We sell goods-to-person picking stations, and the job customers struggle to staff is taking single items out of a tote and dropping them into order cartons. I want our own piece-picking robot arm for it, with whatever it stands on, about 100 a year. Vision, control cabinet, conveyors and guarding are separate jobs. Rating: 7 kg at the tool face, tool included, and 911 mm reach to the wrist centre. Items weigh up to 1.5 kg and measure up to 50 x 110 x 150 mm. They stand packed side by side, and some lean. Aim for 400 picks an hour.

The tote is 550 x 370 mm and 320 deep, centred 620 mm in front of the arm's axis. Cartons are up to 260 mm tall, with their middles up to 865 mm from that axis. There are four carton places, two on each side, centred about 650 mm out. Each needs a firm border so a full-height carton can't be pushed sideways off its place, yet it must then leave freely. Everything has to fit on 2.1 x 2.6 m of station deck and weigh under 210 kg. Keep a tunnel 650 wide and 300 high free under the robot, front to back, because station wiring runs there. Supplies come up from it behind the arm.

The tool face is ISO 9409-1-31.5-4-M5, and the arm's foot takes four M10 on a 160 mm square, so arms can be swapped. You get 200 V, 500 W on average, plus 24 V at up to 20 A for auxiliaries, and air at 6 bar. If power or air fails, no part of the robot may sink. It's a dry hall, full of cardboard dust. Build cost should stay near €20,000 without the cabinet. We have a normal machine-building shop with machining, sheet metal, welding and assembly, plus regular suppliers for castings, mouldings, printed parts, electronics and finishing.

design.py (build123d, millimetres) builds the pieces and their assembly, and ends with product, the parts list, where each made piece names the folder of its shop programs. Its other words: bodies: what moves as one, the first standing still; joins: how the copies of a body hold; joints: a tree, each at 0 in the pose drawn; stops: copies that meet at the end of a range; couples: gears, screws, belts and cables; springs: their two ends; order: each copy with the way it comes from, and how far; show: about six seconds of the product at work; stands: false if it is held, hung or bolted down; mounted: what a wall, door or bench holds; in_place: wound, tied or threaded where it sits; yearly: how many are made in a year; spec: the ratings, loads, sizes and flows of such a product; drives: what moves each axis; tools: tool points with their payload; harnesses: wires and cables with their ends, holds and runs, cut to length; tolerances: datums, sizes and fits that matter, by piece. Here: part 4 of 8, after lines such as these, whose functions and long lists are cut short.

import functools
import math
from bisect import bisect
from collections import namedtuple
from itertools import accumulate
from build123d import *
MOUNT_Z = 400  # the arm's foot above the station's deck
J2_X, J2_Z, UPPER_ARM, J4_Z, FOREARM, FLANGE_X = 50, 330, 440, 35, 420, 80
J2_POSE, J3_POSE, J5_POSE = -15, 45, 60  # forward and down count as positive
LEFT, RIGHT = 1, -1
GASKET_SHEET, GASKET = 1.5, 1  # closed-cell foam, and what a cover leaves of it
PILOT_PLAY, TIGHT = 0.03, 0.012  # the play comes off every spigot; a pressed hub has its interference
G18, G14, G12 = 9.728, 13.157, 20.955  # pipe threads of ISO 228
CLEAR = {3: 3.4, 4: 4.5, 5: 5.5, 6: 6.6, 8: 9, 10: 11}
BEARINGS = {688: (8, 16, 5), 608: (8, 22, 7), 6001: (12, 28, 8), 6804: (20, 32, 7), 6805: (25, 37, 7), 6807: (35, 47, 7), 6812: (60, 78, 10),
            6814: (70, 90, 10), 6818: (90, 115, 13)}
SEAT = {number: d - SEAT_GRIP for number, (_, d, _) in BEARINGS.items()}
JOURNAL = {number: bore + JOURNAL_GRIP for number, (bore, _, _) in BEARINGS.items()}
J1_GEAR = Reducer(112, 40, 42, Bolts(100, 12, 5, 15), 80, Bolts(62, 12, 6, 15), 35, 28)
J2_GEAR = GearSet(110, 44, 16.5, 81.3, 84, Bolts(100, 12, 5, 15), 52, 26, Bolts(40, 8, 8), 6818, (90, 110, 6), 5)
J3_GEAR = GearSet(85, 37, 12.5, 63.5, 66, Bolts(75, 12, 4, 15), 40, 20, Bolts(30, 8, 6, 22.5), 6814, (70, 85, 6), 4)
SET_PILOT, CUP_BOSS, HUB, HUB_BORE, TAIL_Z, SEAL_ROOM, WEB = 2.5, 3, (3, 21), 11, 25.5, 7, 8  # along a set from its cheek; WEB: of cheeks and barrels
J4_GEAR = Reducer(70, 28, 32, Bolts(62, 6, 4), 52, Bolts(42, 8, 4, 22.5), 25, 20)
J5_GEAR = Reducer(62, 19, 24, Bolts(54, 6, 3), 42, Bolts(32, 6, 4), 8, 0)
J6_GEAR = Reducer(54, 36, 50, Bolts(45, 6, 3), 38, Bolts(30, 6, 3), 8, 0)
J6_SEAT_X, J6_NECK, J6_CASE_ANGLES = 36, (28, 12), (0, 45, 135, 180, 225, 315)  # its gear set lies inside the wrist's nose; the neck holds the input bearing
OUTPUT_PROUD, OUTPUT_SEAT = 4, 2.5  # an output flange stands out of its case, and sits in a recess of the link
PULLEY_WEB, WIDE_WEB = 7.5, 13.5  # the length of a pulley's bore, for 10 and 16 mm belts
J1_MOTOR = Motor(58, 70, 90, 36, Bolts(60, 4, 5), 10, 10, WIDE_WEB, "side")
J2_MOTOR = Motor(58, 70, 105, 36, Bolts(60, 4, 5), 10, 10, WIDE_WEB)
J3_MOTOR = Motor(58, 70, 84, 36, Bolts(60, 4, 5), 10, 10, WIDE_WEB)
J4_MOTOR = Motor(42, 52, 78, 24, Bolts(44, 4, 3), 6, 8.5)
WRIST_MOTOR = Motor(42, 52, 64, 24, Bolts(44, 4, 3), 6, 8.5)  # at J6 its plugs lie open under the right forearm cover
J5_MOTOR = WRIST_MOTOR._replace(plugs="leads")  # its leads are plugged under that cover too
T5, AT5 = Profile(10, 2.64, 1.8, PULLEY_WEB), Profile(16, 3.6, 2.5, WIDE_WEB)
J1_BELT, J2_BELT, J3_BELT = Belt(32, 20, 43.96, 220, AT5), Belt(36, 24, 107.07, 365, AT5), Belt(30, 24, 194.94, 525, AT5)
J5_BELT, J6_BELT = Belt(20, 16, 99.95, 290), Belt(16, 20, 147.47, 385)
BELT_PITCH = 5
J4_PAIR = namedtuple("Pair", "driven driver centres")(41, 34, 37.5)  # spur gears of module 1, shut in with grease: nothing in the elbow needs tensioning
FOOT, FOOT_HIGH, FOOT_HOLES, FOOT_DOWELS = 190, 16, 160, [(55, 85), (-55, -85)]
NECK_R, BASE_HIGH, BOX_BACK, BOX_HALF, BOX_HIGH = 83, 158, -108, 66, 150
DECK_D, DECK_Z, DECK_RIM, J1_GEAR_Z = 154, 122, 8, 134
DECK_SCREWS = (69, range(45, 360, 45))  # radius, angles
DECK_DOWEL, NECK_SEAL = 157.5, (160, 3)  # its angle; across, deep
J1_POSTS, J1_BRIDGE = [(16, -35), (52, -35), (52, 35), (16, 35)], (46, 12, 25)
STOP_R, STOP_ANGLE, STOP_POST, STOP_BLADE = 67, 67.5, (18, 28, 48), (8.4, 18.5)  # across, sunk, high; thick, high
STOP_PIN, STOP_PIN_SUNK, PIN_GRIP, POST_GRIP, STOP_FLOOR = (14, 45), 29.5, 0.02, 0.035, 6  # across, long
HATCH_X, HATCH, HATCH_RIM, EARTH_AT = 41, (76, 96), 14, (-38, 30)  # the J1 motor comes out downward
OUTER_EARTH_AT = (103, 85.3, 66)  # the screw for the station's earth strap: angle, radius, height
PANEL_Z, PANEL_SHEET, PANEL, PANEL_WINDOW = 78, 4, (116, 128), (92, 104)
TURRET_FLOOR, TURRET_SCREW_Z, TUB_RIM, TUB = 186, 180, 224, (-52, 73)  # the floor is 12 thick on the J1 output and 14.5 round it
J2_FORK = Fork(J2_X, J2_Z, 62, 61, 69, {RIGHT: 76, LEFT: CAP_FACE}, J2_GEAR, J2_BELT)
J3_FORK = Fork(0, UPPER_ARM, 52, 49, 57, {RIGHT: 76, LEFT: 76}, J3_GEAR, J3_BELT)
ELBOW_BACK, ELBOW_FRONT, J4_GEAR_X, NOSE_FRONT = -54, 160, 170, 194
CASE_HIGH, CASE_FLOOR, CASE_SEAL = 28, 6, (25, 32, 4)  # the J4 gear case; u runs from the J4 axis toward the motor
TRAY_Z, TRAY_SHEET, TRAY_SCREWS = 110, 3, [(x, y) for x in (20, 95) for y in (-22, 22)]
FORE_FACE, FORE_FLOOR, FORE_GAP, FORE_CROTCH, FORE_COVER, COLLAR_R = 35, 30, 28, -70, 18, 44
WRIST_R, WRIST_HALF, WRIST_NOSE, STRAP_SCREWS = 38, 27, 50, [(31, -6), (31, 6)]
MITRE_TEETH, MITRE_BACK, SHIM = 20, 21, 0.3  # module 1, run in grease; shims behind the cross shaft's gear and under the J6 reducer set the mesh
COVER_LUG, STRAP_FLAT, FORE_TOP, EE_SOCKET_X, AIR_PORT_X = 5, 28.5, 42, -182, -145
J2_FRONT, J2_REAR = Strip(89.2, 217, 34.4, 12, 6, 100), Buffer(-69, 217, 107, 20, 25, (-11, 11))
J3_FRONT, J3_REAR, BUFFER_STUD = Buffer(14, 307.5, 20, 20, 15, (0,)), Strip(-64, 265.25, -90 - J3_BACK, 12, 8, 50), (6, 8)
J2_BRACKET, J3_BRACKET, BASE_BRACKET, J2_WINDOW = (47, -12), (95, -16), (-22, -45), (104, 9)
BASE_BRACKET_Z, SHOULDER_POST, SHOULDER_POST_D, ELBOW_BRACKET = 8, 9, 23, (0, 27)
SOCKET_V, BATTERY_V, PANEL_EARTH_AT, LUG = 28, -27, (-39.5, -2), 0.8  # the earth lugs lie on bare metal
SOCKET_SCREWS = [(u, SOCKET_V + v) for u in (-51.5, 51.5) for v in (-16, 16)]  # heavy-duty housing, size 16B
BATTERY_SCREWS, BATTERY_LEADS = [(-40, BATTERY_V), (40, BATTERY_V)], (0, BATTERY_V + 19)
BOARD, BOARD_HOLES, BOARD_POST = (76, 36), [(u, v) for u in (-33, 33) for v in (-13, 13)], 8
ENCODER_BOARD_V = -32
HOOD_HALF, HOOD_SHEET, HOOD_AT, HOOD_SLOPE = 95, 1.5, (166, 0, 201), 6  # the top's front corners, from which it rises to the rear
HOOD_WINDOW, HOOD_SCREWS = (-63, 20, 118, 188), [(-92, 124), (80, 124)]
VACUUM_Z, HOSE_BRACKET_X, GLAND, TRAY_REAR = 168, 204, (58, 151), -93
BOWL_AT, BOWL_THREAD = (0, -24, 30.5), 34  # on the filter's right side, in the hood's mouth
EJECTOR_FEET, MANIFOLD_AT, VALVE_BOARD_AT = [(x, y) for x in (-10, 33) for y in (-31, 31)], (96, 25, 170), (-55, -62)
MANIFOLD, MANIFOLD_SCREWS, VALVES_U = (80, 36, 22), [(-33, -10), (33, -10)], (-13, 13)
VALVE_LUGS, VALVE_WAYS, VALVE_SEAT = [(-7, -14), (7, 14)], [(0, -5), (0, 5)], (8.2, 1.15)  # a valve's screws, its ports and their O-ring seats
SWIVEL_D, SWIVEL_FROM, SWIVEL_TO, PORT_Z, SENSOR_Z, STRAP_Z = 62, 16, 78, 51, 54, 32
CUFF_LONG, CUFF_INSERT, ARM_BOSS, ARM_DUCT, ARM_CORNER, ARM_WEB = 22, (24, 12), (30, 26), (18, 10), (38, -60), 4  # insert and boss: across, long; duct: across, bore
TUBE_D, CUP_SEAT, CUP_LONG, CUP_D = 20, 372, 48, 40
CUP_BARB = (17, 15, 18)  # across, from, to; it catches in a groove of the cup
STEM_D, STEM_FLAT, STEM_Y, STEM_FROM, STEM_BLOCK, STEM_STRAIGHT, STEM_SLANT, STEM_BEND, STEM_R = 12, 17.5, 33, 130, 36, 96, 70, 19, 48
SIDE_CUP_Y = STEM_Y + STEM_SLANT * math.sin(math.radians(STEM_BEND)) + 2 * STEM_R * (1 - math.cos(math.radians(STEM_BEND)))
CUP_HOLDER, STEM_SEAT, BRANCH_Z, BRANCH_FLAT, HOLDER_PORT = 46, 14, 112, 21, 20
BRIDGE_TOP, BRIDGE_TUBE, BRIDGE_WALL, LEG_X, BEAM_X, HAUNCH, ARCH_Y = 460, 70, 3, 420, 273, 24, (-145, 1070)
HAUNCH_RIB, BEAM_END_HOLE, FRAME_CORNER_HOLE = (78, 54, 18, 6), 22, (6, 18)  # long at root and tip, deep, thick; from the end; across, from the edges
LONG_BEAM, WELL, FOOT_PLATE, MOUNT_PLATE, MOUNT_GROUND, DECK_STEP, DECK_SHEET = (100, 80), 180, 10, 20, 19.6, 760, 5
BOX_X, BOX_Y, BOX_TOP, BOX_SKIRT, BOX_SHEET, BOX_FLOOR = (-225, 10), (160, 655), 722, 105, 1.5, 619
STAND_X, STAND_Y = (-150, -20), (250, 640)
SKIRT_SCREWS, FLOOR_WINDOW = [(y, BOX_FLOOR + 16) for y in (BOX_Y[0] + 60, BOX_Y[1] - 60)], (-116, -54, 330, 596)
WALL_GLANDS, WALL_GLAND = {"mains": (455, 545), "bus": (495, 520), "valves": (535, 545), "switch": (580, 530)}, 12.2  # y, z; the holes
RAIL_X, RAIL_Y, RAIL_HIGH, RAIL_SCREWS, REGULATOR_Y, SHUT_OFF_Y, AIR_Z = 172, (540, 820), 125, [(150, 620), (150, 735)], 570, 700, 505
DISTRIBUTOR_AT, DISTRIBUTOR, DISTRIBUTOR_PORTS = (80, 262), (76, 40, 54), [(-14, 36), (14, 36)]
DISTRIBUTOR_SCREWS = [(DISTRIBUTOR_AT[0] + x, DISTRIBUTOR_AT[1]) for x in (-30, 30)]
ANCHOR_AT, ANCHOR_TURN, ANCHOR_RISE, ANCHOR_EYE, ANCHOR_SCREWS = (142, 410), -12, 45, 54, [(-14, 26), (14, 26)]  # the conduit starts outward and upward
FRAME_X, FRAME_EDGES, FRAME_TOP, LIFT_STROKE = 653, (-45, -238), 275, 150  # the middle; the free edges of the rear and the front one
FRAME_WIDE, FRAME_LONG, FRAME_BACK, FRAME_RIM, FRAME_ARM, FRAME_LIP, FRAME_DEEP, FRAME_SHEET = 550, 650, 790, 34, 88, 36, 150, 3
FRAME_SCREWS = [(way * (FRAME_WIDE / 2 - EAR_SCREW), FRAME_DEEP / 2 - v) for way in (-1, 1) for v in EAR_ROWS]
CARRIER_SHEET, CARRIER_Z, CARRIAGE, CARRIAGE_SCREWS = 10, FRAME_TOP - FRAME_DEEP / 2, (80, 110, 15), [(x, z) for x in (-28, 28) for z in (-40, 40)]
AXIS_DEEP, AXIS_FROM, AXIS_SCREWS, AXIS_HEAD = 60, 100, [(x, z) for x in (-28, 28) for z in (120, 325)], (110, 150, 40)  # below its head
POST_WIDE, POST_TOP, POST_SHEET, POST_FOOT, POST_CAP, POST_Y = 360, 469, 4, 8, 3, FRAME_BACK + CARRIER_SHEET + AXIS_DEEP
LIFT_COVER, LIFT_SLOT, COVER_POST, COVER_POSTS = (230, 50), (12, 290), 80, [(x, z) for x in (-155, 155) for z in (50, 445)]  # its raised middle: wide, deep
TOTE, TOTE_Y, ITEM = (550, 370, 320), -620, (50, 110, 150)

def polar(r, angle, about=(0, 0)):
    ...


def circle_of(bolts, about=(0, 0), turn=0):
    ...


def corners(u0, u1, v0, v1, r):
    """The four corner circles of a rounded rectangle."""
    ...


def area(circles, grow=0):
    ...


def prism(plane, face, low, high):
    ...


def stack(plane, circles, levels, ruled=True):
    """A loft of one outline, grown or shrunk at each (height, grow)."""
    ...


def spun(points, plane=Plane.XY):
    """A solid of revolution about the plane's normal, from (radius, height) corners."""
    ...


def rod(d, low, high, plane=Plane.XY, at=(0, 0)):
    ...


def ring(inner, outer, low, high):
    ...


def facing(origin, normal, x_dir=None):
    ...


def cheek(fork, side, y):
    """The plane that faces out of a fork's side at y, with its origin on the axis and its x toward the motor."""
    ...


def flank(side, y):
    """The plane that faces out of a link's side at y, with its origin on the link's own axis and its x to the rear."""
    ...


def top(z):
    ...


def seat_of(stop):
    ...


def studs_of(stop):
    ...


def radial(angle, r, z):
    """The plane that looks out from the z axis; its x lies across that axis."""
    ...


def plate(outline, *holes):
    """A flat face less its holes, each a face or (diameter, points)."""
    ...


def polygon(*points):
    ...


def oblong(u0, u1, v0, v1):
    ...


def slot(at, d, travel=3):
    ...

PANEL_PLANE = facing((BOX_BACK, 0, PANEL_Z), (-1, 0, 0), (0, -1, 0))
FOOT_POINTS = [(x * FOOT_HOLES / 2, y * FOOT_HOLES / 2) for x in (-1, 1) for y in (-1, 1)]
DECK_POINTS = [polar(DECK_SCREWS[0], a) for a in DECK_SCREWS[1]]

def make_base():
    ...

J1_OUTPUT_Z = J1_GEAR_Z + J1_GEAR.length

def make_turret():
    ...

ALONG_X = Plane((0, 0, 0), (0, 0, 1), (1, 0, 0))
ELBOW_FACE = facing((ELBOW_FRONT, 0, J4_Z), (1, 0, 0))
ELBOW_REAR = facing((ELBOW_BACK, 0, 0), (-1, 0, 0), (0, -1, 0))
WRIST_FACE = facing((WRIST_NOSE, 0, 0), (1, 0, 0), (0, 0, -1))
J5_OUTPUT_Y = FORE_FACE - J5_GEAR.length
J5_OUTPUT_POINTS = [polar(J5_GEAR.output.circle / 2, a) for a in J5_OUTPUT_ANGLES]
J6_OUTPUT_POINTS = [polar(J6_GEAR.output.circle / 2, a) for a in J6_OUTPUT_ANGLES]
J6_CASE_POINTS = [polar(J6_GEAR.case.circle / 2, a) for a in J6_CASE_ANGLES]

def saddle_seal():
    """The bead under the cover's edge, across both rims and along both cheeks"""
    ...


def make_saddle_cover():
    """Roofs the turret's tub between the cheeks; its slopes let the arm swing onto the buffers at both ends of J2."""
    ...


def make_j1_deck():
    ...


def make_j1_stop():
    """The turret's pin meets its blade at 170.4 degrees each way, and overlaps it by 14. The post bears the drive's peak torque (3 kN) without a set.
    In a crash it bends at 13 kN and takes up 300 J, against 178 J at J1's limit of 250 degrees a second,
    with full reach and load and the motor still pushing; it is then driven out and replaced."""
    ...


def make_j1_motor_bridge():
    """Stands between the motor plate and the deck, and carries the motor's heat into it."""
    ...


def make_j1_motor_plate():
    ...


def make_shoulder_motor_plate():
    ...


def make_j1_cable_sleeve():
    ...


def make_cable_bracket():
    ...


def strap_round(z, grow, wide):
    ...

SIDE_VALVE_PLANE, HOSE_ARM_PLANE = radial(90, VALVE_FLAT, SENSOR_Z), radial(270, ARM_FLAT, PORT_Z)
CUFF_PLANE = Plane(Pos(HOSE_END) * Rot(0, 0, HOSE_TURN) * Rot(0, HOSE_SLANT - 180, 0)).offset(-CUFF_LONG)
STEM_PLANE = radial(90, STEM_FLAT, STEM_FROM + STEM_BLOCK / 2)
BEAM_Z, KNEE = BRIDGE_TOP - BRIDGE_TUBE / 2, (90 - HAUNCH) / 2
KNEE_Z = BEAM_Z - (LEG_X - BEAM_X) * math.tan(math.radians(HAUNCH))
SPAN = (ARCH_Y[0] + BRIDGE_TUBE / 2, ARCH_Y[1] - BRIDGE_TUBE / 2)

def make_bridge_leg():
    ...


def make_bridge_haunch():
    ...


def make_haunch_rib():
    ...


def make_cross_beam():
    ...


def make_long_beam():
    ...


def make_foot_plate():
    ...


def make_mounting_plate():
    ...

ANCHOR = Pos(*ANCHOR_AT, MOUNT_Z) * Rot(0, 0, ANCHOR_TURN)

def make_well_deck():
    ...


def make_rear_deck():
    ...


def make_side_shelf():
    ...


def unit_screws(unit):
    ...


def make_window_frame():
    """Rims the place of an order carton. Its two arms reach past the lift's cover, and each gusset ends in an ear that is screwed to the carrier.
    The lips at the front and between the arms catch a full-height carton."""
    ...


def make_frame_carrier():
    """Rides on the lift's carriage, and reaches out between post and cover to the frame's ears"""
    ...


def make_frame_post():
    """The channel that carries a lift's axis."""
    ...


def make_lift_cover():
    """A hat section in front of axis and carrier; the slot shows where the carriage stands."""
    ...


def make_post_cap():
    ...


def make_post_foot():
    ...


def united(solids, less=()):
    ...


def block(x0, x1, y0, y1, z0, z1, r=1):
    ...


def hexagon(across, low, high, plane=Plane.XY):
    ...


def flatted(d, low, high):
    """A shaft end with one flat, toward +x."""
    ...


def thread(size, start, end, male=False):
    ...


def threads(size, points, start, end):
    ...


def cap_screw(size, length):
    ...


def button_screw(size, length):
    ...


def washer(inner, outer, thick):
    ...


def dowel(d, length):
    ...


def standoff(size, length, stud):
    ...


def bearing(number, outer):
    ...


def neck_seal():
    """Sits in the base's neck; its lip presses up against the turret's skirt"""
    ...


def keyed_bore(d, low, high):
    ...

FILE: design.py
def buffer(stop):
    return united([rod(stop.d, 0, stop.high), rod(BUFFER_STUD[0], -BUFFER_STUD[1], 0)])


def strip_buffer(stop):
    return united(block(-stop.long / 2, stop.long / 2, -stop.wide / 2, stop.wide / 2, 0, stop.high))


def motor_sockets(motor):
    """The mouths of the power and the encoder socket, or of the leads' boots; plugs and leads come out along each plane's normal."""
    if motor.plugs == "leads":
        return [Plane((motor.side / 2 + 2, v, -30), (0, 1, 0), (0, 0, 1)) for v in (-9, 9)]
    if motor.plugs == "side":
        return [Plane((0, motor.side / 2, z - motor.length), (1, 0, 0), (0, 1, 0)) for z in (34, 21)]
    return [Plane((0, v, -motor.length), (1, 0, 0), (0, 0, -1)) for v in (-7, 7)]

def motor_case(motor):
    half, long, gap = motor.side / 2, motor.length, 0.33 * motor.side + 0.4
    body = (oblong(-half, half, -half, half) & area([(0, 0, motor.corners / 2)])).face()
    seams = [prism(Plane.XY, plate(oblong(-40, 40, -40, 40), area([(0, 0, half + 1)])), z - 1.5, z) for z in (-0.62 * long, -0.84 * long)]
    power, encoder = motor_sockets(motor)
    boots = [prism(mouth, oblong(-5, 5, -1.5, 2.5), -14, 0) for mouth in (power, encoder)] * (motor.plugs == "leads")
    sockets = [prism(power, oblong(-5.1, 5.1, -3.6, 3.6), -6, 1), prism(encoder, oblong(-4.6, 4.6, -2.3, 2.3), -3.1, 1)] * (not boots)
    inside = [rod(2 * gap, -0.6 * long, -5), rod(motor.shaft + 2.06, -0.84 * long, 3), rod(1.6 * gap, -0.74 * long, -0.68 * long)]
    return united([prism(Plane.XY, body, -long, 0), rod(motor.pilot, 0, 2.5), *boots], [*seams, *sockets, *inside, *(rod(motor.bolts.size, -9, 0, at=p) for p in circle_of(motor.bolts, turn=45))])


def motor_rotor(motor):
    long, end = motor.length, motor.shoulder + motor.web - 0.2
    magnets, brake_disc = rod(0.66 * motor.side, 0.3 - 0.6 * long, -5.3), rod(0.5 * motor.side, 0.3 - 0.74 * long, -0.68 * long - 0.3)
    return united([magnets, brake_disc, rod(motor.shaft + 2, 0.3 - 0.84 * long, motor.shoulder), flatted(motor.shaft, motor.shoulder, end)], [rod(end_screw(motor.shaft), end - 9, end)])


def end_screw(shaft):
    return 4 if shaft > 8 else 3


def motor_threads(motor):
    return threads(motor.bolts.size, circle_of(motor.bolts, turn=45), 0, -9)


def rotor_threads(motor):
    return threads(end_screw(motor.shaft), [(0, 0)], motor.shoulder + motor.web - 0.2, motor.shoulder + motor.web - 9.2)


def set_spline(gear):
    return united(rod(gear.d - PILOT_PLAY, 0, gear.wide), [rod(gear.teeth, 0, gear.wide), rod(gear.pilot, 0, SET_PILOT), *(rod(CLEAR[gear.case.size], 0, gear.wide, at=p) for p in circle_of(gear.case))])


def set_cup(gear):
    r, floor = gear.teeth / 2 - 0.2, gear.length - CUP_BOSS
    wall = [(r - 0.8, HUB[0]), (r, HUB[0]), (r, floor + 0.8), (gear.boss / 2, floor + 0.8), (gear.boss / 2, gear.length), (gear.bore / 2, gear.length), (gear.bore / 2, floor), (r - 0.8, floor)]
    return united(spun(wall), [rod(CLEAR[gear.output.size], floor, gear.length, at=p) for p in circle_of(gear.output)])


def set_generator(gear):
    with BuildPart() as cam:
        with BuildSketch(top(HUB[0] + 0.5)):
            Ellipse(gear.teeth / 2 - 1.1, gear.teeth / 2 - 2.1)
        extrude(amount=gear.wide - HUB[0] - 1.5)
    return united([cam.part, rod(2 * HUB_BORE, *HUB)], keyed_bore(HUB_BORE, *HUB))


def gear_room(gear):
    """The diameter of the toothed ring, and the height at which the crossed roller bearing begins."""
    return gear.case.circle - gear.case.size - 4, 0.7 * gear.length - OUTPUT_PROUD


def output_points(gear):
    return {J5_GEAR: J5_OUTPUT_POINTS, J6_GEAR: J6_OUTPUT_POINTS}.get(gear) or circle_of(gear.output)


def circular_spline(gear):
    (teeth, race), high, points = gear_room(gear), gear.length - OUTPUT_PROUD, circle_of(gear.case)
    inside = [rod(teeth, 4, race), rod(gear.output_d + 0.04, race, high)]
    if gear == J6_GEAR:  # bolted through from the front
        (neck, long), (_, _, wide) = J6_NECK, BEARINGS[608]
        return united([rod(gear.d, WRIST_NOSE - J6_SEAT_X + 0.5, high), rod(gear.pilot - PILOT_PLAY, 0, high), rod(neck, -long, 0)],
                      [*inside, rod(SEAT[608], -long, wide - long), rod(19, -long, 4), *(rod(d, z, high, at=p) for p in J6_CASE_POINTS for d, z in ((CLEAR[3], 0), (6, high - 3.2)))])
    return united(rod(gear.d - PILOT_PLAY, 0, high), [*inside, rod(gear.pilot, 0, 4), *(rod(gear.case.size, 0, 2.4 * gear.case.size, at=p) for p in points)])


def flexspline(gear):
    teeth, race = gear_room(gear)
    middle = rod(gear.shaft + 0.06, 0, race + 3 if gear == J5_GEAR else gear.length + 1)  # the wave generator's own bearing; at J6 the press's anvil reaches it through this bore
    return united([rod(gear.output_d - PILOT_PLAY, race - 1, gear.length), rod(teeth - 0.4, race - 1.4, race - 0.1), ring(teeth - 2.4, teeth - 0.4, 4.5, race - 1)],
                  [middle, *(rod(gear.output.size, race + 1, gear.length, at=p) for p in output_points(gear))])


def wave_generator(gear):
    teeth, race = gear_room(gear)
    with BuildPart() as cam:
        with BuildSketch(top(5)):
            Ellipse(teeth / 2 - 1.3, teeth / 2 - 2.3)
        extrude(amount=0.6 * (race - 6))
    if gear.bore:
        return united([cam.part, rod(gear.shaft + TIGHT, -31 if gear == J1_GEAR else ELBOW_FRONT - CASE_HIGH - J4_GEAR_X, gear.length - 2)], [rod(gear.bore, -40, gear.length)])
    if gear == J5_GEAR:
        end = -3.3 - PULLEY_WEB
        return united([cam.part, rod(JOURNAL[688], -3.5, race + 2.7), flatted(6, end, -3.5)], [rod(3, end, end + 9)])
    if gear == J6_GEAR:
        shoulder = MITRE_BACK - SHIM - J6_SEAT_X
        return united([cam.part, rod(JOURNAL[608], shoulder, race + 2.7), rod(11, BEARINGS[608][2] - J6_NECK[1], 5), flatted(6, 10 - J6_SEAT_X, shoulder)])
    return united([cam.part, rod(22, 5, race - 1.7), rod(gear.shaft, 5, race + 2.7)], [flatted(gear.shaft, 4, 18.5)])


def case_threads(gear):
    return threads(gear.case.size, circle_of(gear.case), 0, 2.4 * gear.case.size)


def output_threads(gear):
    return threads(gear.output.size, output_points(gear), gear.length, gear_room(gear)[1] + 1)


# ---- toothed belts and pulleys: the driven pulley on the origin, the motor's on +x
def belt_run(belt):
    """Both pitch radii, the slant of the straight runs, and their length."""
    r1, r2 = (n * BELT_PITCH / (2 * math.pi) for n in belt[:2])
    slant = math.asin((r1 - r2) / belt.centres)
    return r1, r2, slant, belt.centres * math.cos(slant)


def on_belt(belt, s, h):
    """The point that lies s along the loop and h outside its pitch line."""
    r1, r2, a, run = belt_run(belt)
    if s < run:
        return (r1 + h) * math.sin(a) + s * math.cos(a), (r1 + h) * math.cos(a) - s * math.sin(a)
    if (s := s - run) < r2 * (math.pi - 2 * a):
        return polar(r2 + h, 90 - math.degrees(a + s / r2), (belt.centres, 0))
    if (s := s - r2 * (math.pi - 2 * a)) < run:
        return belt.centres + (r2 + h) * math.sin(a) - s * math.cos(a), -(r2 + h) * math.cos(a) - s * math.sin(a)
    return polar(r1 + h, math.degrees(a - (s - run) / r1) - 90)


def timing_belt(belt):
    r1, r2, _, _ = belt_run(belt)
    width, root, tip, _ = belt.profile
    tooth = ((-root / 2, -0.38), (-tip / 2, -1.6), (tip / 2, -1.6), (root / 2, -0.38))
    inside = polygon(*[on_belt(belt, (k + 0.5) * BELT_PITCH + u, h) for k in range(belt.length // BELT_PITCH) for u, h in tooth][::-1])
    return united(prism(Plane.XY, plate(area([(0, 0, r1), (belt.centres, 0, r2)], 0.6), inside), 1, 1 + width))


def pulley(belt, on_motor, bore):
    r1, r2, a, run = belt_run(belt)
    r, count = (r2, belt.driver) if on_motor else (r1, belt.driven)
    first = 90 - math.degrees(a + (BELT_PITCH / 2 - run * on_motor) / r)
    wide, mouth, floor, web = belt.profile.width + 2, belt.profile.root / 2 + 0.28, belt.profile.tip / 2 + 0.1, belt.profile.web
    gap = ((-mouth, -0.45), (-floor, -1.85), (floor, -1.85), (mouth, -0.45))
    teeth = prism(Plane.XY, polygon(*(polar(r + h, first + 360 * k / count + math.degrees(u / r)) for k in range(count) for u, h in gap)), 0, wide)
    flanges = [rod(2 * r + 3, z, z + 0.7) for z in (0, wide - 0.7)] * on_motor
    if bore > 20:
        return united(teeth, [rod(bore - 3 * TIGHT, 0, wide)])
    hub = [flatted(bore, 0, web)] if belt.profile == T5 else [flatted(bore - TIGHT, 0, web)] if on_motor else keyed_bore(bore - TIGHT, 0, web)
    return united([teeth, *flanges], [*hub, rod(bore + 5, web, wide)])


def spur_gear(count, first, hub):
    """Module 1, 20 degrees; 'first' is the angle of a tooth."""
    r, pressure = count / 2, math.radians(20)

    def half_tooth(radius):
        roll = math.acos(min(1, r * math.cos(pressure) / radius))
        return math.degrees((math.pi / 2 - 0.05) / count + math.tan(pressure) - pressure - math.tan(roll) + roll)
    radii = [r + h for h in (-1.25, -0.7, -0.3, 0.1, 0.55, 1)]
    outline = polygon(*(polar(radius, first + 360 * k / count - way * half_tooth(radius)) for k in range(count) for way in (1, -1) for radius in radii[::way]))
    return united(prism(Plane.XY, outline, 0, PULLEY_WEB), [hub])


def mitre_gear(first):
    """The pitch cone's tip lies on the origin; 'first' is the angle of a tooth from the flat."""
    r, k, inner = MITRE_TEETH / 2, math.sqrt(0.5), 0.72
    flank_line = ((0.96, -1.7), (0.92, -0.6), (0.76, 0), (0.34, 0.95))
    heel = [Vector(r + h * k, way * w, r - h * k) for way in (1, -1) for w, h in flank_line[::way]]
    tooth = Solid.make_loft([Wire.make_polygon([p * f for p in heel]) for f in (inner + 0.01, 0.99)], ruled=True)
    root = (r - 1.25 * k, r + 1.25 * k)
    hub = spun([(0, 9), (5.4, 9), (root[0] * inner, root[1] * inner), root, (7.5, 12.5), (7.5, MITRE_BACK - SHIM), (0, MITRE_BACK - SHIM)])
    return united([hub, *(Rot(0, 0, first + 360 * n / MITRE_TEETH) * tooth for n in range(MITRE_TEETH))], [flatted(6 - 2 * TIGHT, 0, MITRE_BACK)])


# ---- connectors and cells
def base_socket():
    return united([block(-56.5, 56.5, -21.5, 21.5, 0, 4, 4), block(-46.5, 46.5, -21.5, 21.5, 4, 28, 5), block(-39, 39, -16, 16, -8, 0), block(-38, 38, -22.1, 22.1, 16, 20, 0.3)],
                  [rod(CLEAR[4], 0, 4, at=(u, v - SOCKET_V)) for u, v in SOCKET_SCREWS] + [block(-39, 39, -16, 16, 16, 28)])


def base_plug():
    hook = [(24, 16), (24, -16), (22.2, -16), (21.6, -13), (21.6, -12.05), (22.2, -12.05), (22.2, 3)]
    levers = [prism(Plane.YZ, polygon(*hook, *((-y, z) for y, z in hook[::-1])), u - 5, u + 5) for u in (-32, 32)]
    return united([stack(Plane.XY, corners(-46.5, 46.5, -21.5, 21.5, 8), [(0, 0), (50, 0), (62, -5)]), block(-39, 39, -16, 16, -11, 0), *levers, hexagon(27, 62, 74), rod(24, 74, 82)])


CELLS = [(v, z) for v in (-7.3, 7.3) for z in (10.3, 24.9)]
LID_SCREWS = [(-31, 0), (31, 0)]


def battery_box():
    return united([block(-35, 35, -23, 23, 0, 32.3, 5), block(-46, 46, -7, 7, 0, 4, 5), rod(6.6, -5, 0, at=(0, 19))],
                  [block(-25.3, 25.3, -14.6, 14.6, 3, 33, 0.3), *(rod(CLEAR[4], 0, 4, at=(u, 0)) for u, _ in BATTERY_SCREWS), *(rod(4, 21, 33, at=p) for p in LID_SCREWS)])


def battery_lid():
    return united(stack(Plane.XY, corners(-35, 35, -23, 23, 5), [(0, 0), (2, 0), (3, -1)]), [rod(CLEAR[4], 0, 3, at=p) for p in LID_SCREWS])


def tool_socket():
    return united([rod(G18, -5, 0), hexagon(13, 0, 3), rod(8, 3, 10)])


def tool_plug():
    return united([rod(11, 0, 19), rod(9, 0, 20, facing((0, 0, 13), (1, 0, 0)))], [rod(8, 0, 7)])


# ---- air and vacuum
EJECTOR_SIDE = Plane((*MANIFOLD_AT[:2], MANIFOLD_AT[2] - VACUUM_Z), (-1, 0, 0), (0, 1, 0))


def ejector():
    """About its own axis, x; the feet reach down to the tray."""
    floor = TRAY_Z + TRAY_SHEET - VACUUM_Z
    feet = [b for x in (EJECTOR_FEET[0][0], EJECTOR_FEET[-1][0]) for b in (block(x - 8, x + 8, -38, 38, floor, floor + 4, 3), block(x - 8, x + 8, -22, 22, floor, -20))]
    return united([prism(ALONG_X, area(corners(-25, 25, -25, 25, 4)), -20, 140), *feet],
                  [rod(14, -20, 140, ALONG_X), rod(G12, -20, -7, ALONG_X), rod(G12, 127, 140, ALONG_X), *(rod(4.5, -25, 0, EJECTOR_SIDE, (u, -5)) for u in VALVES_U),
                   *(rod(4, -10, 0, EJECTOR_SIDE, p) for p in MANIFOLD_SCREWS), *(rod(CLEAR[4], floor, floor + 4, at=p) for p in EJECTOR_FEET)])


def ejector_threads():
    return [thread(G12, (-20, 0, 0), (-7, 0, 0)), thread(G12, (140, 0, 0), (127, 0, 0)),
            *(thread(4, *(EJECTOR_SIDE.from_local_coords((*p, z)) for z in (0, -10))) for p in MANIFOLD_SCREWS)]


def silencer():
    return united([rod(G12, -11, 0), spun([(0, 0), (14, 0), (20, 6), (20, 72), (17, 75), (0, 75)])], [rod(15, -11, 75)])


FILTER_LONG = HOSE_BRACKET_X - 3 - 140


BOWL_SEAT = facing(BOWL_AT, (0, -1, 0))


def vacuum_filter():
    """The head stays in the line."""
    return united([rod(G12, -11, 0), spun([(0, 0), (16, 0), (21, 6), (21, FILTER_LONG - 6), (16, FILTER_LONG), (0, FILTER_LONG)]), rod(BOWL_THREAD + 6, BOWL_AT[1], 0, BOWL_SEAT)],
                  [rod(15, -11, FILTER_LONG), rod(36, 10, FILTER_LONG - 16), rod(G12, FILTER_LONG - 13, FILTER_LONG), rod(BOWL_THREAD, BOWL_AT[1], 0, BOWL_SEAT)])


def filter_bowl():
    """It is unscrewed by hand, and brings the element out with it."""
    r = BOWL_THREAD / 2
    return united([spun([(r - 2, -7), (r, -7), (r, 0), (r + 3, 0), (r + 3, 19), (r, 22), (0, 22), (0, 19), (r - 2, 19)]), ring(18, 22, -30, 19)])


def bowl_thread(plane, male):
    return {"male": male, "d": BOWL_THREAD, "pitch": 1.5, "from": plane.origin, "to": plane.offset(-7).origin}


def screened_bore(low, high):
    return rod(16, low, high) - block(-9, 9, -0.5, 0.5, high - 3, high + 1, 0.3)


def hose_cuff():
    bolt = facing((-21, 0, 16.5), (0, 1, 0))  # draws the clamp's band tight
    return united([rod(G12, -14, 0), hexagon(32, 0, 6), rod(37, 6, 22), block(-25.5, -15, -9, 9, 12, 21, 1), rod(5, -25, 20, bolt), rod(8.5, 20, 25, bolt)], [screened_bore(-14, 22)])


def tool_cuff():
    return united([rod(G12, -11, 0), hexagon(27, 0, 5), spun([(0, 5), (13, 5), (17, 9), (17, CUFF_LONG), (0, CUFF_LONG)])], [screened_bore(-11, CUFF_LONG)])


def solenoid_valve(socket=True):
    return united([block(-10, 10, -18, 18, 0, 8, 2), block(-10, 10, -10, 10, 8, 34, 3)],
                  [rod(CLEAR[3], 0, 8, at=p) for p in VALVE_LUGS] + [rod(4.5, 0, 6, at=p) for p in VALVE_WAYS] + [block(-3.8, 3.8, -11, -4.9, 23, 29, 0.2)] * socket)


def push_in_fitting():
    return united([rod(G18, -6, 0), hexagon(14, 0, 12), rod(13, 12, 19)], [rod(5.5, -6, 19)])


def push_in_elbow():
    """The hose leaves along +y."""
    leg = facing((0, 0, 13), (0, 1, 0))
    return united([rod(G18, -5, 0), hexagon(13, 0, 5), rod(13.6, 5, 20), rod(13, 0, 20, leg)], [rod(5.5, -5, 15), rod(5, 0, 20, leg)])


def vacuum_sensor():
    return united([rod(G18, -7, 0), hexagon(16, 0, 6), rod(16, 6, 24), rod(8, 24, 30)], [rod(3, -7, 2)])


def conduit_gland():
    return united([hexagon(27, 0, 7), rod(25, 7, 30), rod(22, 30, 48), rod(20, -9, 0)], [rod(16, -9, 7), rod(17.2, 7, 48)])


CONDUIT_KNEE = Pos(0, 0, 16) * Rot(0, 0, -80) * Rot(0, -60, 0)


def conduit_elbow():
    leg = Plane(CONDUIT_KNEE)
    return united([rod(20, -9, 0), hexagon(27, 0, 6), rod(24, 6, 16), CONDUIT_KNEE * Solid.make_sphere(13), rod(24, 0, 34, leg)],
                  [rod(16, -9, 16), CONDUIT_KNEE * Solid.make_sphere(10), rod(17.2, 0, 34, leg)])


def gland_nut():
    return united(hexagon(24, 0, 4), [rod(20, 0, 4)])


def cup_insert():
    d, low, high = CUP_BARB
    return united([rod(G14, -8, 0), hexagon(19, 0, 6), spun([(0, 6), (6.5, 6), (6.5, low), (d / 2, low), (d / 2, low + 1), (6.25, high), (0, high)])], [rod(8, -8, high)])


def suction_cup():
    r, (d, low, high) = CUP_D / 2, CUP_BARB
    groove = [(6.25, high), (d / 2, low + 1), (d / 2, low), (6.25, low)]
    return united(spun([(6.25, 6), (11.5, 6), (11.5, 22), (r, CUP_LONG), (r - 0.8, CUP_LONG), (10.5, 28), (6.25, 24), *groove]))


AIR_PORT = (-22, 8)
GAUGE_PLANE = facing((-44, 0, 28), (-1, 0, 0))
BRANCH_HALF, BRANCH_TOP = (SHUT_OFF_Y - REGULATOR_Y) / 2 - 22, 40


def air_unit(high, bowl, gauge=False):
    """A filter regulator or shut-off valve; its back lies on x = 0, its screws at z = 0."""
    knob = prism(Plane.XY, polygon(*(polar(15 - k % 2, 15 * k, (-22, 0)) for k in range(24))), high + 5, high + 22)
    cup = Pos(-22, 0, -14) * spun([(0, -bowl), (4, -bowl), (4, 6 - bowl), (11, 8 - bowl), (15, 14 - bowl), (15, 0), (0, 0)])
    ports = [rod(6, -22, 22, Plane.XZ, AIR_PORT), rod(G18, 14, 22, Plane.XZ, AIR_PORT), rod(G18, -22, -14, Plane.XZ, AIR_PORT)]
    ports += [rod(G18, -8, 0, GAUGE_PLANE), rod(3, -24, 0, GAUGE_PLANE), rod(2.5, AIR_PORT[1], 28, at=(-22, 0))] * gauge
    return united([block(-44, 0, -22, 22, -14, high, 5), rod(24, high, high + 5, at=(-22, 0)), knob, cup], ports + [rod(5, -13, 0, Plane.YZ, (u, 0)) for u in (-14, 14)])


def air_unit_threads():
    return [t for way in (1, -1) for t in (thread(5, (0, way * 14, 0), (-13, way * 14, 0)), thread(G18, *((AIR_PORT[0], way * y, AIR_PORT[1]) for y in (22, 14))))]


def pressure_gauge():
    return united([rod(G18, -7, 0), hexagon(14, 0, 7), spun([(0, 7), (17, 7), (20, 10), (20, 27), (18, 27), (18, 25), (0, 25)])], [rod(3, -7, 2)])


def branch_module():
    """Screws into both air units; the pressure switch stands in its top."""
    return united([block(-19, 19, -22, 22, -20, BRANCH_TOP, 5), hexagon(17, -BRANCH_HALF, BRANCH_HALF, Plane.XZ), rod(G18, -BRANCH_HALF - 7, BRANCH_HALF + 7, Plane.XZ)],
                  [rod(6, -BRANCH_HALF - 7, BRANCH_HALF + 7, Plane.XZ), rod(4, 0, BRANCH_TOP), rod(G18, BRANCH_TOP - 8, BRANCH_TOP)])


OUTLETS = [Plane((x, way * DISTRIBUTOR[1] / 2, z), (1, 0, 0), (0, way, 0)) for way in (1, -1) for x, z in DISTRIBUTOR_PORTS]


def air_distributor():
    (x, y, high), (u, z) = DISTRIBUTOR, DISTRIBUTOR_PORTS[1]
    ways = [rod(8, -u - 4, u + 4, Plane.YZ, (0, z)), *(rod(d, -deep, 0, port) for port in OUTLETS for d, deep in ((G18, 8), (6, y / 2)))]
    return united(block(-x / 2, x / 2, -y / 2, y / 2, 0, high, 3), ways + [rod(CLEAR[5], 0, high, at=(p[0] - DISTRIBUTOR_AT[0], 0)) for p in DISTRIBUTOR_SCREWS])


def port_plug():
    return united([rod(G18, -5, 0), rod(14, 0, 4)], [hexagon(5, 0, 4)])


def cable_gland():
    return united([rod(12, -8, 0), hexagon(16, 0, 4), rod(13, 4, 8), hexagon(16, 8, 16), spun([(0, 16), (7.5, 16), (5, 22), (0, 22)])], [rod(8, -8, 8), rod(5, 8, 22)])


def box_unit(unit):
    """A closed case on a base with two screw lugs."""
    x, y, high = unit.size
    return united([block(-x / 2, x / 2, -y / 2, y / 2, 0, high, 3), block(-12, 12, -y / 2 - 14, y / 2 + 14, 0, 2, 4)],
                  [rod(CLEAR[4], 0, 2, at=(0, v - unit.at[1])) for _, v in unit_screws(unit)])


# ---- the lifts' axes, in the frame of their posts
CARRIAGE_FACE, AXIS_BACK = Plane((0, POST_Y - AXIS_DEEP, CARRIER_Z), (1, 0, 0), (0, -1, 0)), Plane.XZ.offset(-POST_Y)
HEAD_TOP = POST_TOP + POST_CAP + 1 + AXIS_HEAD[2]


def carriage_body(stroke=0, play=0):
    """The table and the guide block behind it; drawn out by the stroke, it is their room in the axis."""
    (wide, long, thick), y = CARRIAGE, POST_Y - AXIS_DEEP
    low, high = CARRIER_Z - long / 2, CARRIER_Z + long / 2 + stroke
    return [prism(Plane.XY, oblong(-x - play, x + play, y + near - play, y + far + play), low, high) for x, near, far in ((wide / 2, 0, thick), (10, thick, thick + 8), (20, thick + 8, thick + 32))]


def lift_axis():
    """The head holds the belt from the motor, which hangs behind the post."""
    (wide, long, high), x, y = AXIS_HEAD, CARRIAGE[0] / 2, POST_Y - AXIS_DEEP
    head = stack(Plane.XY, corners(-wide / 2, wide / 2, y - 12, y - 12 + long, 16), [(HEAD_TOP - high, 0), (HEAD_TOP - 6, 0), (HEAD_TOP, -6)])
    return united([block(-x, x, y, POST_Y, AXIS_FROM, HEAD_TOP - high), head, block(-28, 28, POST_Y + 12, POST_Y + 68, HEAD_TOP - high - 130, HEAD_TOP - high, 6)],
                  [*carriage_body(LIFT_STROKE, 0.02), *(rod(6, 0, 12, AXIS_BACK, p) for p in AXIS_SCREWS)])


def lift_carriage():
    return united(carriage_body(), [rod(6, -12, 0, CARRIAGE_FACE, p) for p in CARRIAGE_SCREWS])


def edge_trim():
    return united(prism(Plane.XY, plate(slot((0, 0), 92, 70), slot((0, 0), 76, 70)), -DECK_SHEET - 2, 2), [prism(Plane.XY, plate(slot((0, 0), 96, 70), slot((0, 0), 80, 70)), -DECK_SHEET, 0)])


def arm_strap(z):
    return united(strap_round(z, 1.9, 4.8), [strap_round(z, 0.05, 5.6)])


def goods():
    x, y = ITEM[0] + 3, ITEM[1] + 2
    item = block(-ITEM[0] / 2, ITEM[0] / 2, -ITEM[1] / 2, ITEM[1] / 2, 2, ITEM[2], 3)
    return united([block(-4.5 * x, 4.5 * x, -1.5 * y, 1.5 * y, 0, 2), *(Pos(i * x, j * y) * item for i in range(-4, 5) for j in (-1, 0, 1))])


def carton(size):
    x, y, z = size[0] / 2, size[1] / 2, size[2]
    return united(block(-x, x, -y, y, 0, z, 3), [block(3 - x, x - 3, 3 - y, y - 3, 3, z)])


def tote():
    (long, wide, high), grip = TOTE, area(corners(-55, 55, TOTE[2] - 75, TOTE[2] - 42, 12))
    outline = corners(-long / 2, long / 2, -wide / 2, wide / 2, 22)
    ribs = [block(x - 3, x + 3, -wide / 2 + 1, wide / 2 - 1, 0, high - 10) for x in (-230, -120, 120, 230)]
    return united([stack(Plane.XY, outline, [(0, -12), (high - 22, -9), (high - 20, 0), (high, 0)]), *ribs],
                  [stack(Plane.XY, outline, [(5, -16), (high, -13)]), prism(Plane.YZ, grip, -long, long)])


# ======================================================================== where the pieces stand
def at(frame, z=0, points=((0, 0),), turn=0):
    """Places on a frame's plane, lifted by z."""
    return [frame * Pos(*p[:2], z) * Rot(0, 0, turn) for p in points]


def spanning(frame, points):
    """Places midway between each pair of points, with x along the pair."""
    return [frame * Pos((a[0] + b[0]) / 2, (a[1] + b[1]) / 2) * Rot(0, 0, math.degrees(math.atan2(b[1] - a[1], b[0] - a[0]))) for a, b in zip(points[::2], points[1::2])]


def out(frame):
    return frame.z_axis.direction


def spot(frame, *point):
    return (frame * Pos(*point)).position


def heading(frame, *way):
    return spot(frame, *way) - frame.position


OVER = Rot(180, 0, 0)
BASE = Pos(0, 0, MOUNT_Z) * Rot(0, 0, -90)  # the turret's frame too, with J1 at 0
ARM = BASE * Pos(J2_X, 0, J2_Z) * Rot(0, J2_POSE, 0)
ELBOW = ARM * Pos(0, 0, UPPER_ARM) * Rot(0, J3_POSE, 0)
FORE = ELBOW * Pos(FOREARM, 0, J4_Z)
WRIST = FORE * Rot(0, J5_POSE, 0)
TOOL = WRIST * Pos(FLANGE_X, 0, 0) * Rot(0, 90, 0)

HATCH_SEAT, EARTH = Pos(0, 0, MOUNT_Z - MOUNT_GROUND), BASE * Pos(*EARTH_AT, FOOT_HIGH)
DECK, STOP_SEAT = BASE * Pos(0, 0, DECK_Z), BASE * Pos(*polar(-STOP_R, STOP_ANGLE), J1_OUTPUT_Z - OUTPUT_SEAT + STOP_PIN_SUNK) * OVER
J1_PLATE = DECK * Pos(0, 0, -J1_BRIDGE[2] - 4)
J2_DRIVE, J2_IDLE = (BASE * cheek(J2_FORK, side, J2_FORK.floor).location for side in (RIGHT, LEFT))
J3_DRIVE, J3_IDLE = (ARM * cheek(J3_FORK, side, J3_FORK.floor).location for side in (RIGHT, LEFT))
J2_WEB, J3_WEB = (link * flank(LEFT, fork.gear.length - fork.gap + WEB).location for link, fork in ((ARM, J2_FORK), (ELBOW, J3_FORK)))
J2_SET, J3_SET = (drive * Pos(0, 0, -WEB) * OVER for drive in (J2_DRIVE, J3_DRIVE))
J2_CUP, J3_CUP = (web * Pos(0, 0, -WEB - gear.length) for web, gear in ((J2_WEB, J2_GEAR), (J3_WEB, J3_GEAR)))
BUFFERS = {stop: at(link * seat_of(stop).location, 0, studs_of(stop)) for link, stop in ((BASE, J2_REAR), (ARM, J3_FRONT))}
J2_STRIP, J3_STRIP = BASE * seat_of(J2_FRONT).location, ARM * seat_of(J3_REAR).location
J2_RIMS, J3_RIMS = ({side: link * cheek(fork, side, fork.face[side]).location for side in (RIGHT, LEFT)} for link, fork in ((BASE, J2_FORK), (ARM, J3_FORK)))
NOSE = ELBOW * ELBOW_FACE.location
J4_CASE = NOSE * Pos(0, 0, -CASE_HIGH) * Rot(0, 0, 90)
J4_WEB = NOSE * Pos(0, 0, J4_GEAR_X + J4_GEAR.length + 7 - ELBOW_FRONT)
J5_DRIVE, J6_DRIVE = (FORE * flank(side, FORE_FLOOR).location for side in (RIGHT, LEFT))
J5_FACE, J6_FACE = (FORE * flank(side, FORE_FACE).location for side in (RIGHT, LEFT))
J5_WEB = WRIST * flank(LEFT, 4 - J5_OUTPUT_Y).location
J6_SEAT = WRIST * WRIST_FACE.offset(J6_SEAT_X - WRIST_NOSE).location
DRIVES = {1: (J1_PLATE, J1_MOTOR, J1_BELT), 2: (J2_DRIVE, J2_MOTOR, J2_BELT), 3: (J3_DRIVE, J3_MOTOR, J3_BELT),
          4: (J4_CASE, J4_MOTOR, J4_PAIR), 5: (J5_DRIVE, J5_MOTOR, J5_BELT), 6: (J6_DRIVE, WRIST_MOTOR, J6_BELT)}
ROTOR = {n: plane * Pos(belt.centres, 0, 0) for n, (plane, _, belt) in DRIVES.items()}
MOTOR = {n: ROTOR[n] * Rot(0, 0, turn) for n, turn in zip(DRIVES, (0, 45, 45, 0, 0, 0))}
DRIVEN = {n: plane * Pos(0, 0, motor.shoulder) for n, (plane, motor, _) in DRIVES.items()}
DRIVER = {n: ROTOR[n] * Pos(0, 0, motor.shoulder) for n, (_, motor, _) in DRIVES.items()}
BRACKETS = [BASE * Pos(*BASE_BRACKET, BASE_BRACKET_Z), J2_IDLE * Pos(*J2_BRACKET) * Rot(0, 0, 90), J2_WEB * Pos(0, 0, SHOULDER_POST),
            J3_IDLE * Pos(*J3_BRACKET) * Rot(0, 0, 90), J3_WEB * Pos(*ELBOW_BRACKET) * Rot(0, 0, 90)]

CONNECTORS = BASE * PANEL_PLANE.offset(GASKET).location
BATTERY, PANEL_EARTH = CONNECTORS * Pos(0, BATTERY_V, PANEL_SHEET), CONNECTORS * Pos(*PANEL_EARTH_AT) * OVER
ENCODER_BOARD = CONNECTORS * Pos(0, ENCODER_BOARD_V, -BOARD_POST) * OVER
SOCKET_BACK = CONNECTORS * Pos(0, SOCKET_V, PANEL_SHEET - 8) * OVER
REAR = ELBOW * ELBOW_REAR.location
EE_SOCKET = FORE * Pos(EE_SOCKET_X, 0, FORE_TOP)
EE_PLUG = EE_SOCKET * Pos(0, 0, 3) * Rot(0, 0, 90)

TRAY = ELBOW * Pos(0, 0, TRAY_Z)
VACUUM = ELBOW * Pos(0, 0, VACUUM_Z) * Rot(0, 90, 0)
VALVE_BLOCK = ELBOW * Plane(MANIFOLD_AT, (-1, 0, 0), (0, 1, 0)).location
AIR_INLET = VALVE_BLOCK * Pos(MANIFOLD[0] / 2, 5, MANIFOLD[2] / 2) * Rot(0, 90, 0)
VALVE_BOARD = TRAY * Pos(*VALVE_BOARD_AT, TRAY_SHEET + BOARD_POST)
HOOD_GLAND = ELBOW * Pos(TRAY_REAR - 4 - 2 * TRAY_SHEET, *GLAND) * Rot(0, -90, 0)
HOOD_SIDES = {side: ELBOW * flank(side, HOOD_HALF).location for side in (LEFT, RIGHT)}
HOOD_POINTS = {side: [(-x, side * z) for x, z in HOOD_SCREWS] for side in (LEFT, RIGHT)}

HOSE_ARM, HOSE_PORT = TOOL * HOSE_ARM_PLANE.location, TOOL * CUFF_PLANE.location
SENSOR_PORT = TOOL * radial(0, STRAP_FLAT, SENSOR_Z).location
SIDE_VALVE, STEM = TOOL * SIDE_VALVE_PLANE.location, TOOL * Pos(0, STEM_Y, 0)
STRAP = TOOL * radial(0, STRAP_FLAT, 0).location
STEM_SEAT_FACE = TOOL * STEM_PLANE.location
CENTRE_CUP, SIDE_CUP = TOOL * Pos(0, 0, CUP_SEAT), TOOL * Pos(0, SIDE_CUP_Y, CUP_SEAT)
BRANCH_PORTS = [TOOL * radial(0, BRANCH_FLAT, BRANCH_Z).location, SIDE_CUP * radial(0, 12, -HOLDER_PORT).location * Rot(0, 0, 180)]

ARCHES = [Pos(0, y, 0) * Rot(0, 0, turn) * Rot(90, 0, 0) for y in ARCH_Y for turn in (0, 180)]  # each half of each arch: x across, y up

LIFTS = [Pos(side * FRAME_X, y, 0) * Rot(0, 0, turn) for side in (1, -1) for y, turn in zip(FRAME_EDGES, (0, 180))]
CARRIAGES = [lift * CARRIAGE_FACE.location for lift in LIFTS]
POST_FACES = [lift * AXIS_BACK.location for lift in LIFTS]
REGULATOR, AIR_BRANCH = Pos(RAIL_X, REGULATOR_Y, AIR_Z), Pos(RAIL_X + AIR_PORT[0], (REGULATOR_Y + SHUT_OFF_Y) / 2, AIR_Z + AIR_PORT[1])
AIR_OUTLETS = [Pos(*DISTRIBUTOR_AT, MOUNT_Z) * port.location for port in OUTLETS]
AIR_PORTS = [AIR_BRANCH * Pos(0, way * (BRANCH_HALF + 44), 0) * Rot(-way * 90, 0, 0) for way in (1, -1)] + AIR_OUTLETS[:2]  # in the order of the flow
LOW_GLAND = ANCHOR * Pos(0, 0, 6) * Rot(ANCHOR_RISE - 90, 0, 0) * Pos(0, -ANCHOR_EYE, -3)
GLANDS = {name: Pos(STAND_X[1], *p) * Rot(0, 90, 0) for name, p in WALL_GLANDS.items()}
SKIRTS = [Pos(x, *p) * Rot(0, way * 90, 0) for x, way in zip(BOX_X, (-1, 1)) for p in SKIRT_SCREWS]
BOX_INSIDE = Pos(0, 0, BOX_FLOOR + 2)
WELL_FLOOR = Pos(0, 0, MOUNT_Z)
RAIL_FACE = Plane.YZ.offset(RAIL_X + 3).location


if __name__ == "__main__":
    assembly = Compound(children=[
        # bridge
        *[p * make_foot_plate() for p in [Pos(x, y, 0) for y in ARCH_Y for x in (LEG_X, -LEG_X)]],  # Foot plate
        *[p * make_bridge_leg() for p in [half * Pos(LEG_X, KNEE_Z) * Rot(0, 0, -90) for half in ARCHES]],  # Bridge leg
        *[p * make_bridge_haunch() for p in [half * Pos(BEAM_X, BEAM_Z) * Rot(0, 0, -HAUNCH) for half in ARCHES]],  # Bridge haunch
        *[p * make_cross_beam() for p in [half * Pos(-BEAM_X, BEAM_Z) for half in ARCHES[::2]]],  # Cross beam
        *[p * make_haunch_rib() for p in [half * Pos(BEAM_X, BEAM_Z) * Rot(0, 0, -HAUNCH) * Pos(61, -BRIDGE_TUBE / 2, side * 26 - HAUNCH_RIB[3] / 2) for half, side in zip(ARCHES, (1, -1, -1, 1))]],  # Haunch rib
        *[p * make_long_beam() for p in [Pos(side * (WELL + LONG_BEAM[0] / 2), y, BRIDGE_TOP - LONG_BEAM[1] / 2) * Rot(0, 0, side * 90) for side, y in zip((1, -1), SPAN)]],  # Long beam
        Pos(0, 0, MOUNT_Z - MOUNT_GROUND) * make_mounting_plate(),  # Mounting plate-1
        Pos(0, 0, MOUNT_Z - DECK_SHEET) * make_well_deck(),  # Well deck-1
        Pos(0, 0, BRIDGE_TOP - 3) * make_rear_deck(),  # Rear deck-1
        *[p * make_side_shelf() for p in [Pos(0, sum(SPAN) / 2, BRIDGE_TOP - LONG_BEAM[1] - 3) * Rot(0, 0, turn) for turn in (0, 180)]],  # Side shelf
        # lifts and window frames
        *[p * make_post_foot() for p in LIFTS],  # Post foot
        *[p * make_frame_post() for p in LIFTS],  # Frame post
        *[p * make_post_cap() for p in [lift * Pos(0, 0, POST_TOP) for lift in LIFTS]],  # Post cap
        *[p * lift_axis() for p in LIFTS],  # Lift axis
        *[p * lift_carriage() for p in LIFTS],  # Lift carriage
        *[p * cap_screw(6, 14) for p in [p * OVER for face in POST_FACES for p in at(face, -POST_SHEET, AXIS_SCREWS)]],  # Lift axis screw
        *[p * make_frame_carrier() for p in CARRIAGES],  # Frame carrier
        *[p * button_screw(6, 20) for p in [p for face in CARRIAGES for p in at(face, CARRIER_SHEET, CARRIAGE_SCREWS)]],  # Carriage screw
        *[p * standoff(4, COVER_POST, POST_SHEET) for p in [p for face in POST_FACES for p in at(face, 0, COVER_POSTS)]],  # Cover post
        *[p * make_lift_cover() for p in LIFTS],  # Lift cover
        *[p * button_screw(4, 8) for p in [p for face in POST_FACES for p in at(face, COVER_POST + 1.5, COVER_POSTS)]],  # Lift cover screw
        *[p * make_window_frame() for p in [lift * Pos(0, 0, FRAME_TOP - FRAME_SHEET) for lift in LIFTS]],  # Window frame
        *[p * cap_screw(6, 12) for p in [p for face in CARRIAGES for p in at(face, CARRIER_SHEET + FRAME_SHEET, FRAME_SCREWS)]],  # Frame screw
        # base and J1
        *[p * dowel(8, 20) for p in at(BASE, -12, FOOT_DOWELS)],  # Foot dowel
        BASE * make_base(),  # Base-1
        DECK * Pos(*polar(DECK_SCREWS[0], DECK_DOWEL), -8) * dowel(6, 16),  # Deck dowel-1
        DECK * Rot(0, 0, STOP_ANGLE) * Pos(STOP_R, 0, 0) * make_j1_stop(),  # J1 stop-1
        *[p * washer(10.5, 20, 2) for p in at(BASE, FOOT_HIGH, FOOT_POINTS)],  # Washer M10
        *[p * cap_screw(10, 35) for p in at(BASE, FOOT_HIGH + 2, FOOT_POINTS)],  # Foot bolt
        BRACKETS[0] * make_cable_bracket(),  # Cable bracket-1
        BRACKETS[0] * Pos(0, 0, 1.5) * cap_screw(4, 6),  # Bracket screw-1
        *[p * washer(4.3, 8, 0.5) for p in [earth * Pos(0, 0, LUG) for earth in (EARTH, PANEL_EARTH)]],  # Earth washer
        *[p * cap_screw(4, 10) for p in [earth * Pos(0, 0, LUG + 0.5) for earth in (EARTH, PANEL_EARTH)]],  # Earth screw
        BASE * radial(*OUTER_EARTH_AT).location * button_screw(6, 8),  # Outer earth screw-1
        DECK * make_j1_deck(),  # J1 deck-1
        DECK * Pos(0, 0, J1_GEAR_Z - DECK_Z - 7) * bearing(6807, True),  # Bearing 6807 outer ring-1
        DECK * Pos(0, 0, J1_GEAR_Z - DECK_Z - 7) * bearing(6807, False),  # Bearing 6807 inner ring-1
        BASE * Pos(0, 0, J1_GEAR_Z) * circular_spline(J1_GEAR),  # J1 circular spline-1
        BASE * Pos(0, 0, J1_GEAR_Z) * flexspline(J1_GEAR),  # J1 flexspline-1
        BASE * Pos(0, 0, J1_GEAR_Z) * wave_generator(J1_GEAR),  # J1 wave generator-1
        *[p * cap_screw(5, 16) for p in at(DECK * OVER, -5.5, circle_of(J1_GEAR.case))],  # Reducer screw M5
        DRIVEN[1] * pulley(J1_BELT, False, 35),  # J1 input pulley-1
        *[p * make_j1_motor_bridge() for p in spanning(DECK * OVER, J1_POSTS)],  # J1 motor bridge
        DRIVEN[1] * timing_belt(J1_BELT),  # J1 belt-1
        J1_PLATE * make_j1_motor_plate(),  # J1 motor plate-1
        MOTOR[1] * motor_case(J1_MOTOR),  # J1 motor-1
        ROTOR[1] * motor_rotor(J1_MOTOR),  # J1 motor rotor-1
        *[p * cap_screw(5, 12) for p in at(MOTOR[1], 4, circle_of(J1_MOTOR.bolts, turn=45))],  # Motor screw M5
        DRIVER[1] * pulley(J1_BELT, True, 10),  # J1 motor pulley-1
        DRIVER[1] * Pos(0, 0, WIDE_WEB) * washer(4.3, 12, 1),  # Pulley washer M4-1
        DRIVER[1] * Pos(0, 0, WIDE_WEB + 1) * cap_screw(4, 8),  # Pulley screw M4, thread lock-1
        *[p * washer(4.3, 9, 0.8) for p in at(J1_PLATE * OVER, 0, J1_POSTS)],  # Washer M4
        *[p * cap_screw(4, 40) for p in at(J1_PLATE * OVER, 0.8, J1_POSTS)],  # J1 bridge screw
        *[p * cap_screw(6, 16) for p in at(DECK, DECK_RIM, DECK_POINTS)],  # Deck screw
        # turret and J2
        BASE * Pos(0, 0, BASE_HIGH) * neck_seal(),  # J1 seal-1
        BASE * make_turret(),  # Turret-1
        STOP_SEAT * dowel(*STOP_PIN),  # J1 stop pin-1
        BASE * Pos(0, 0, TURRET_FLOOR) * make_j1_cable_sleeve(),  # J1 cable sleeve-1
        *[p * cap_screw(6, 16) for p in at(BASE, TURRET_SCREW_Z, circle_of(J1_GEAR.output))],  # Output screw M6
        J2_STRIP * strip_buffer(J2_FRONT),  # J2 stop strip-1
        *[p * buffer(J2_REAR) for p in BUFFERS[J2_REAR]],  # High stop buffer
        ROTOR[2] * make_shoulder_motor_plate(),  # Shoulder motor plate-1
        MOTOR[2] * motor_case(J2_MOTOR),  # J2 motor-1
        ROTOR[2] * motor_rotor(J2_MOTOR),  # J2 motor rotor-1
        *[p * cap_screw(5, 12) for p in at(MOTOR[2], 4, circle_of(J2_MOTOR.bolts, turn=45))],  # Motor screw M5
        DRIVER[2] * pulley(J2_BELT, True, 10),  # J2 motor pulley-1
        DRIVER[2] * Pos(0, 0, WIDE_WEB) * washer(4.3, 12, 1),  # Pulley washer M4-2
        DRIVER[2] * Pos(0, 0, WIDE_WEB + 1) * cap_screw(4, 8),  # Pulley screw M4, thread lock-2
        BASE * saddle_seal(),  # Saddle seal-1
        BASE * make_saddle_cover(),  # Saddle cover-1
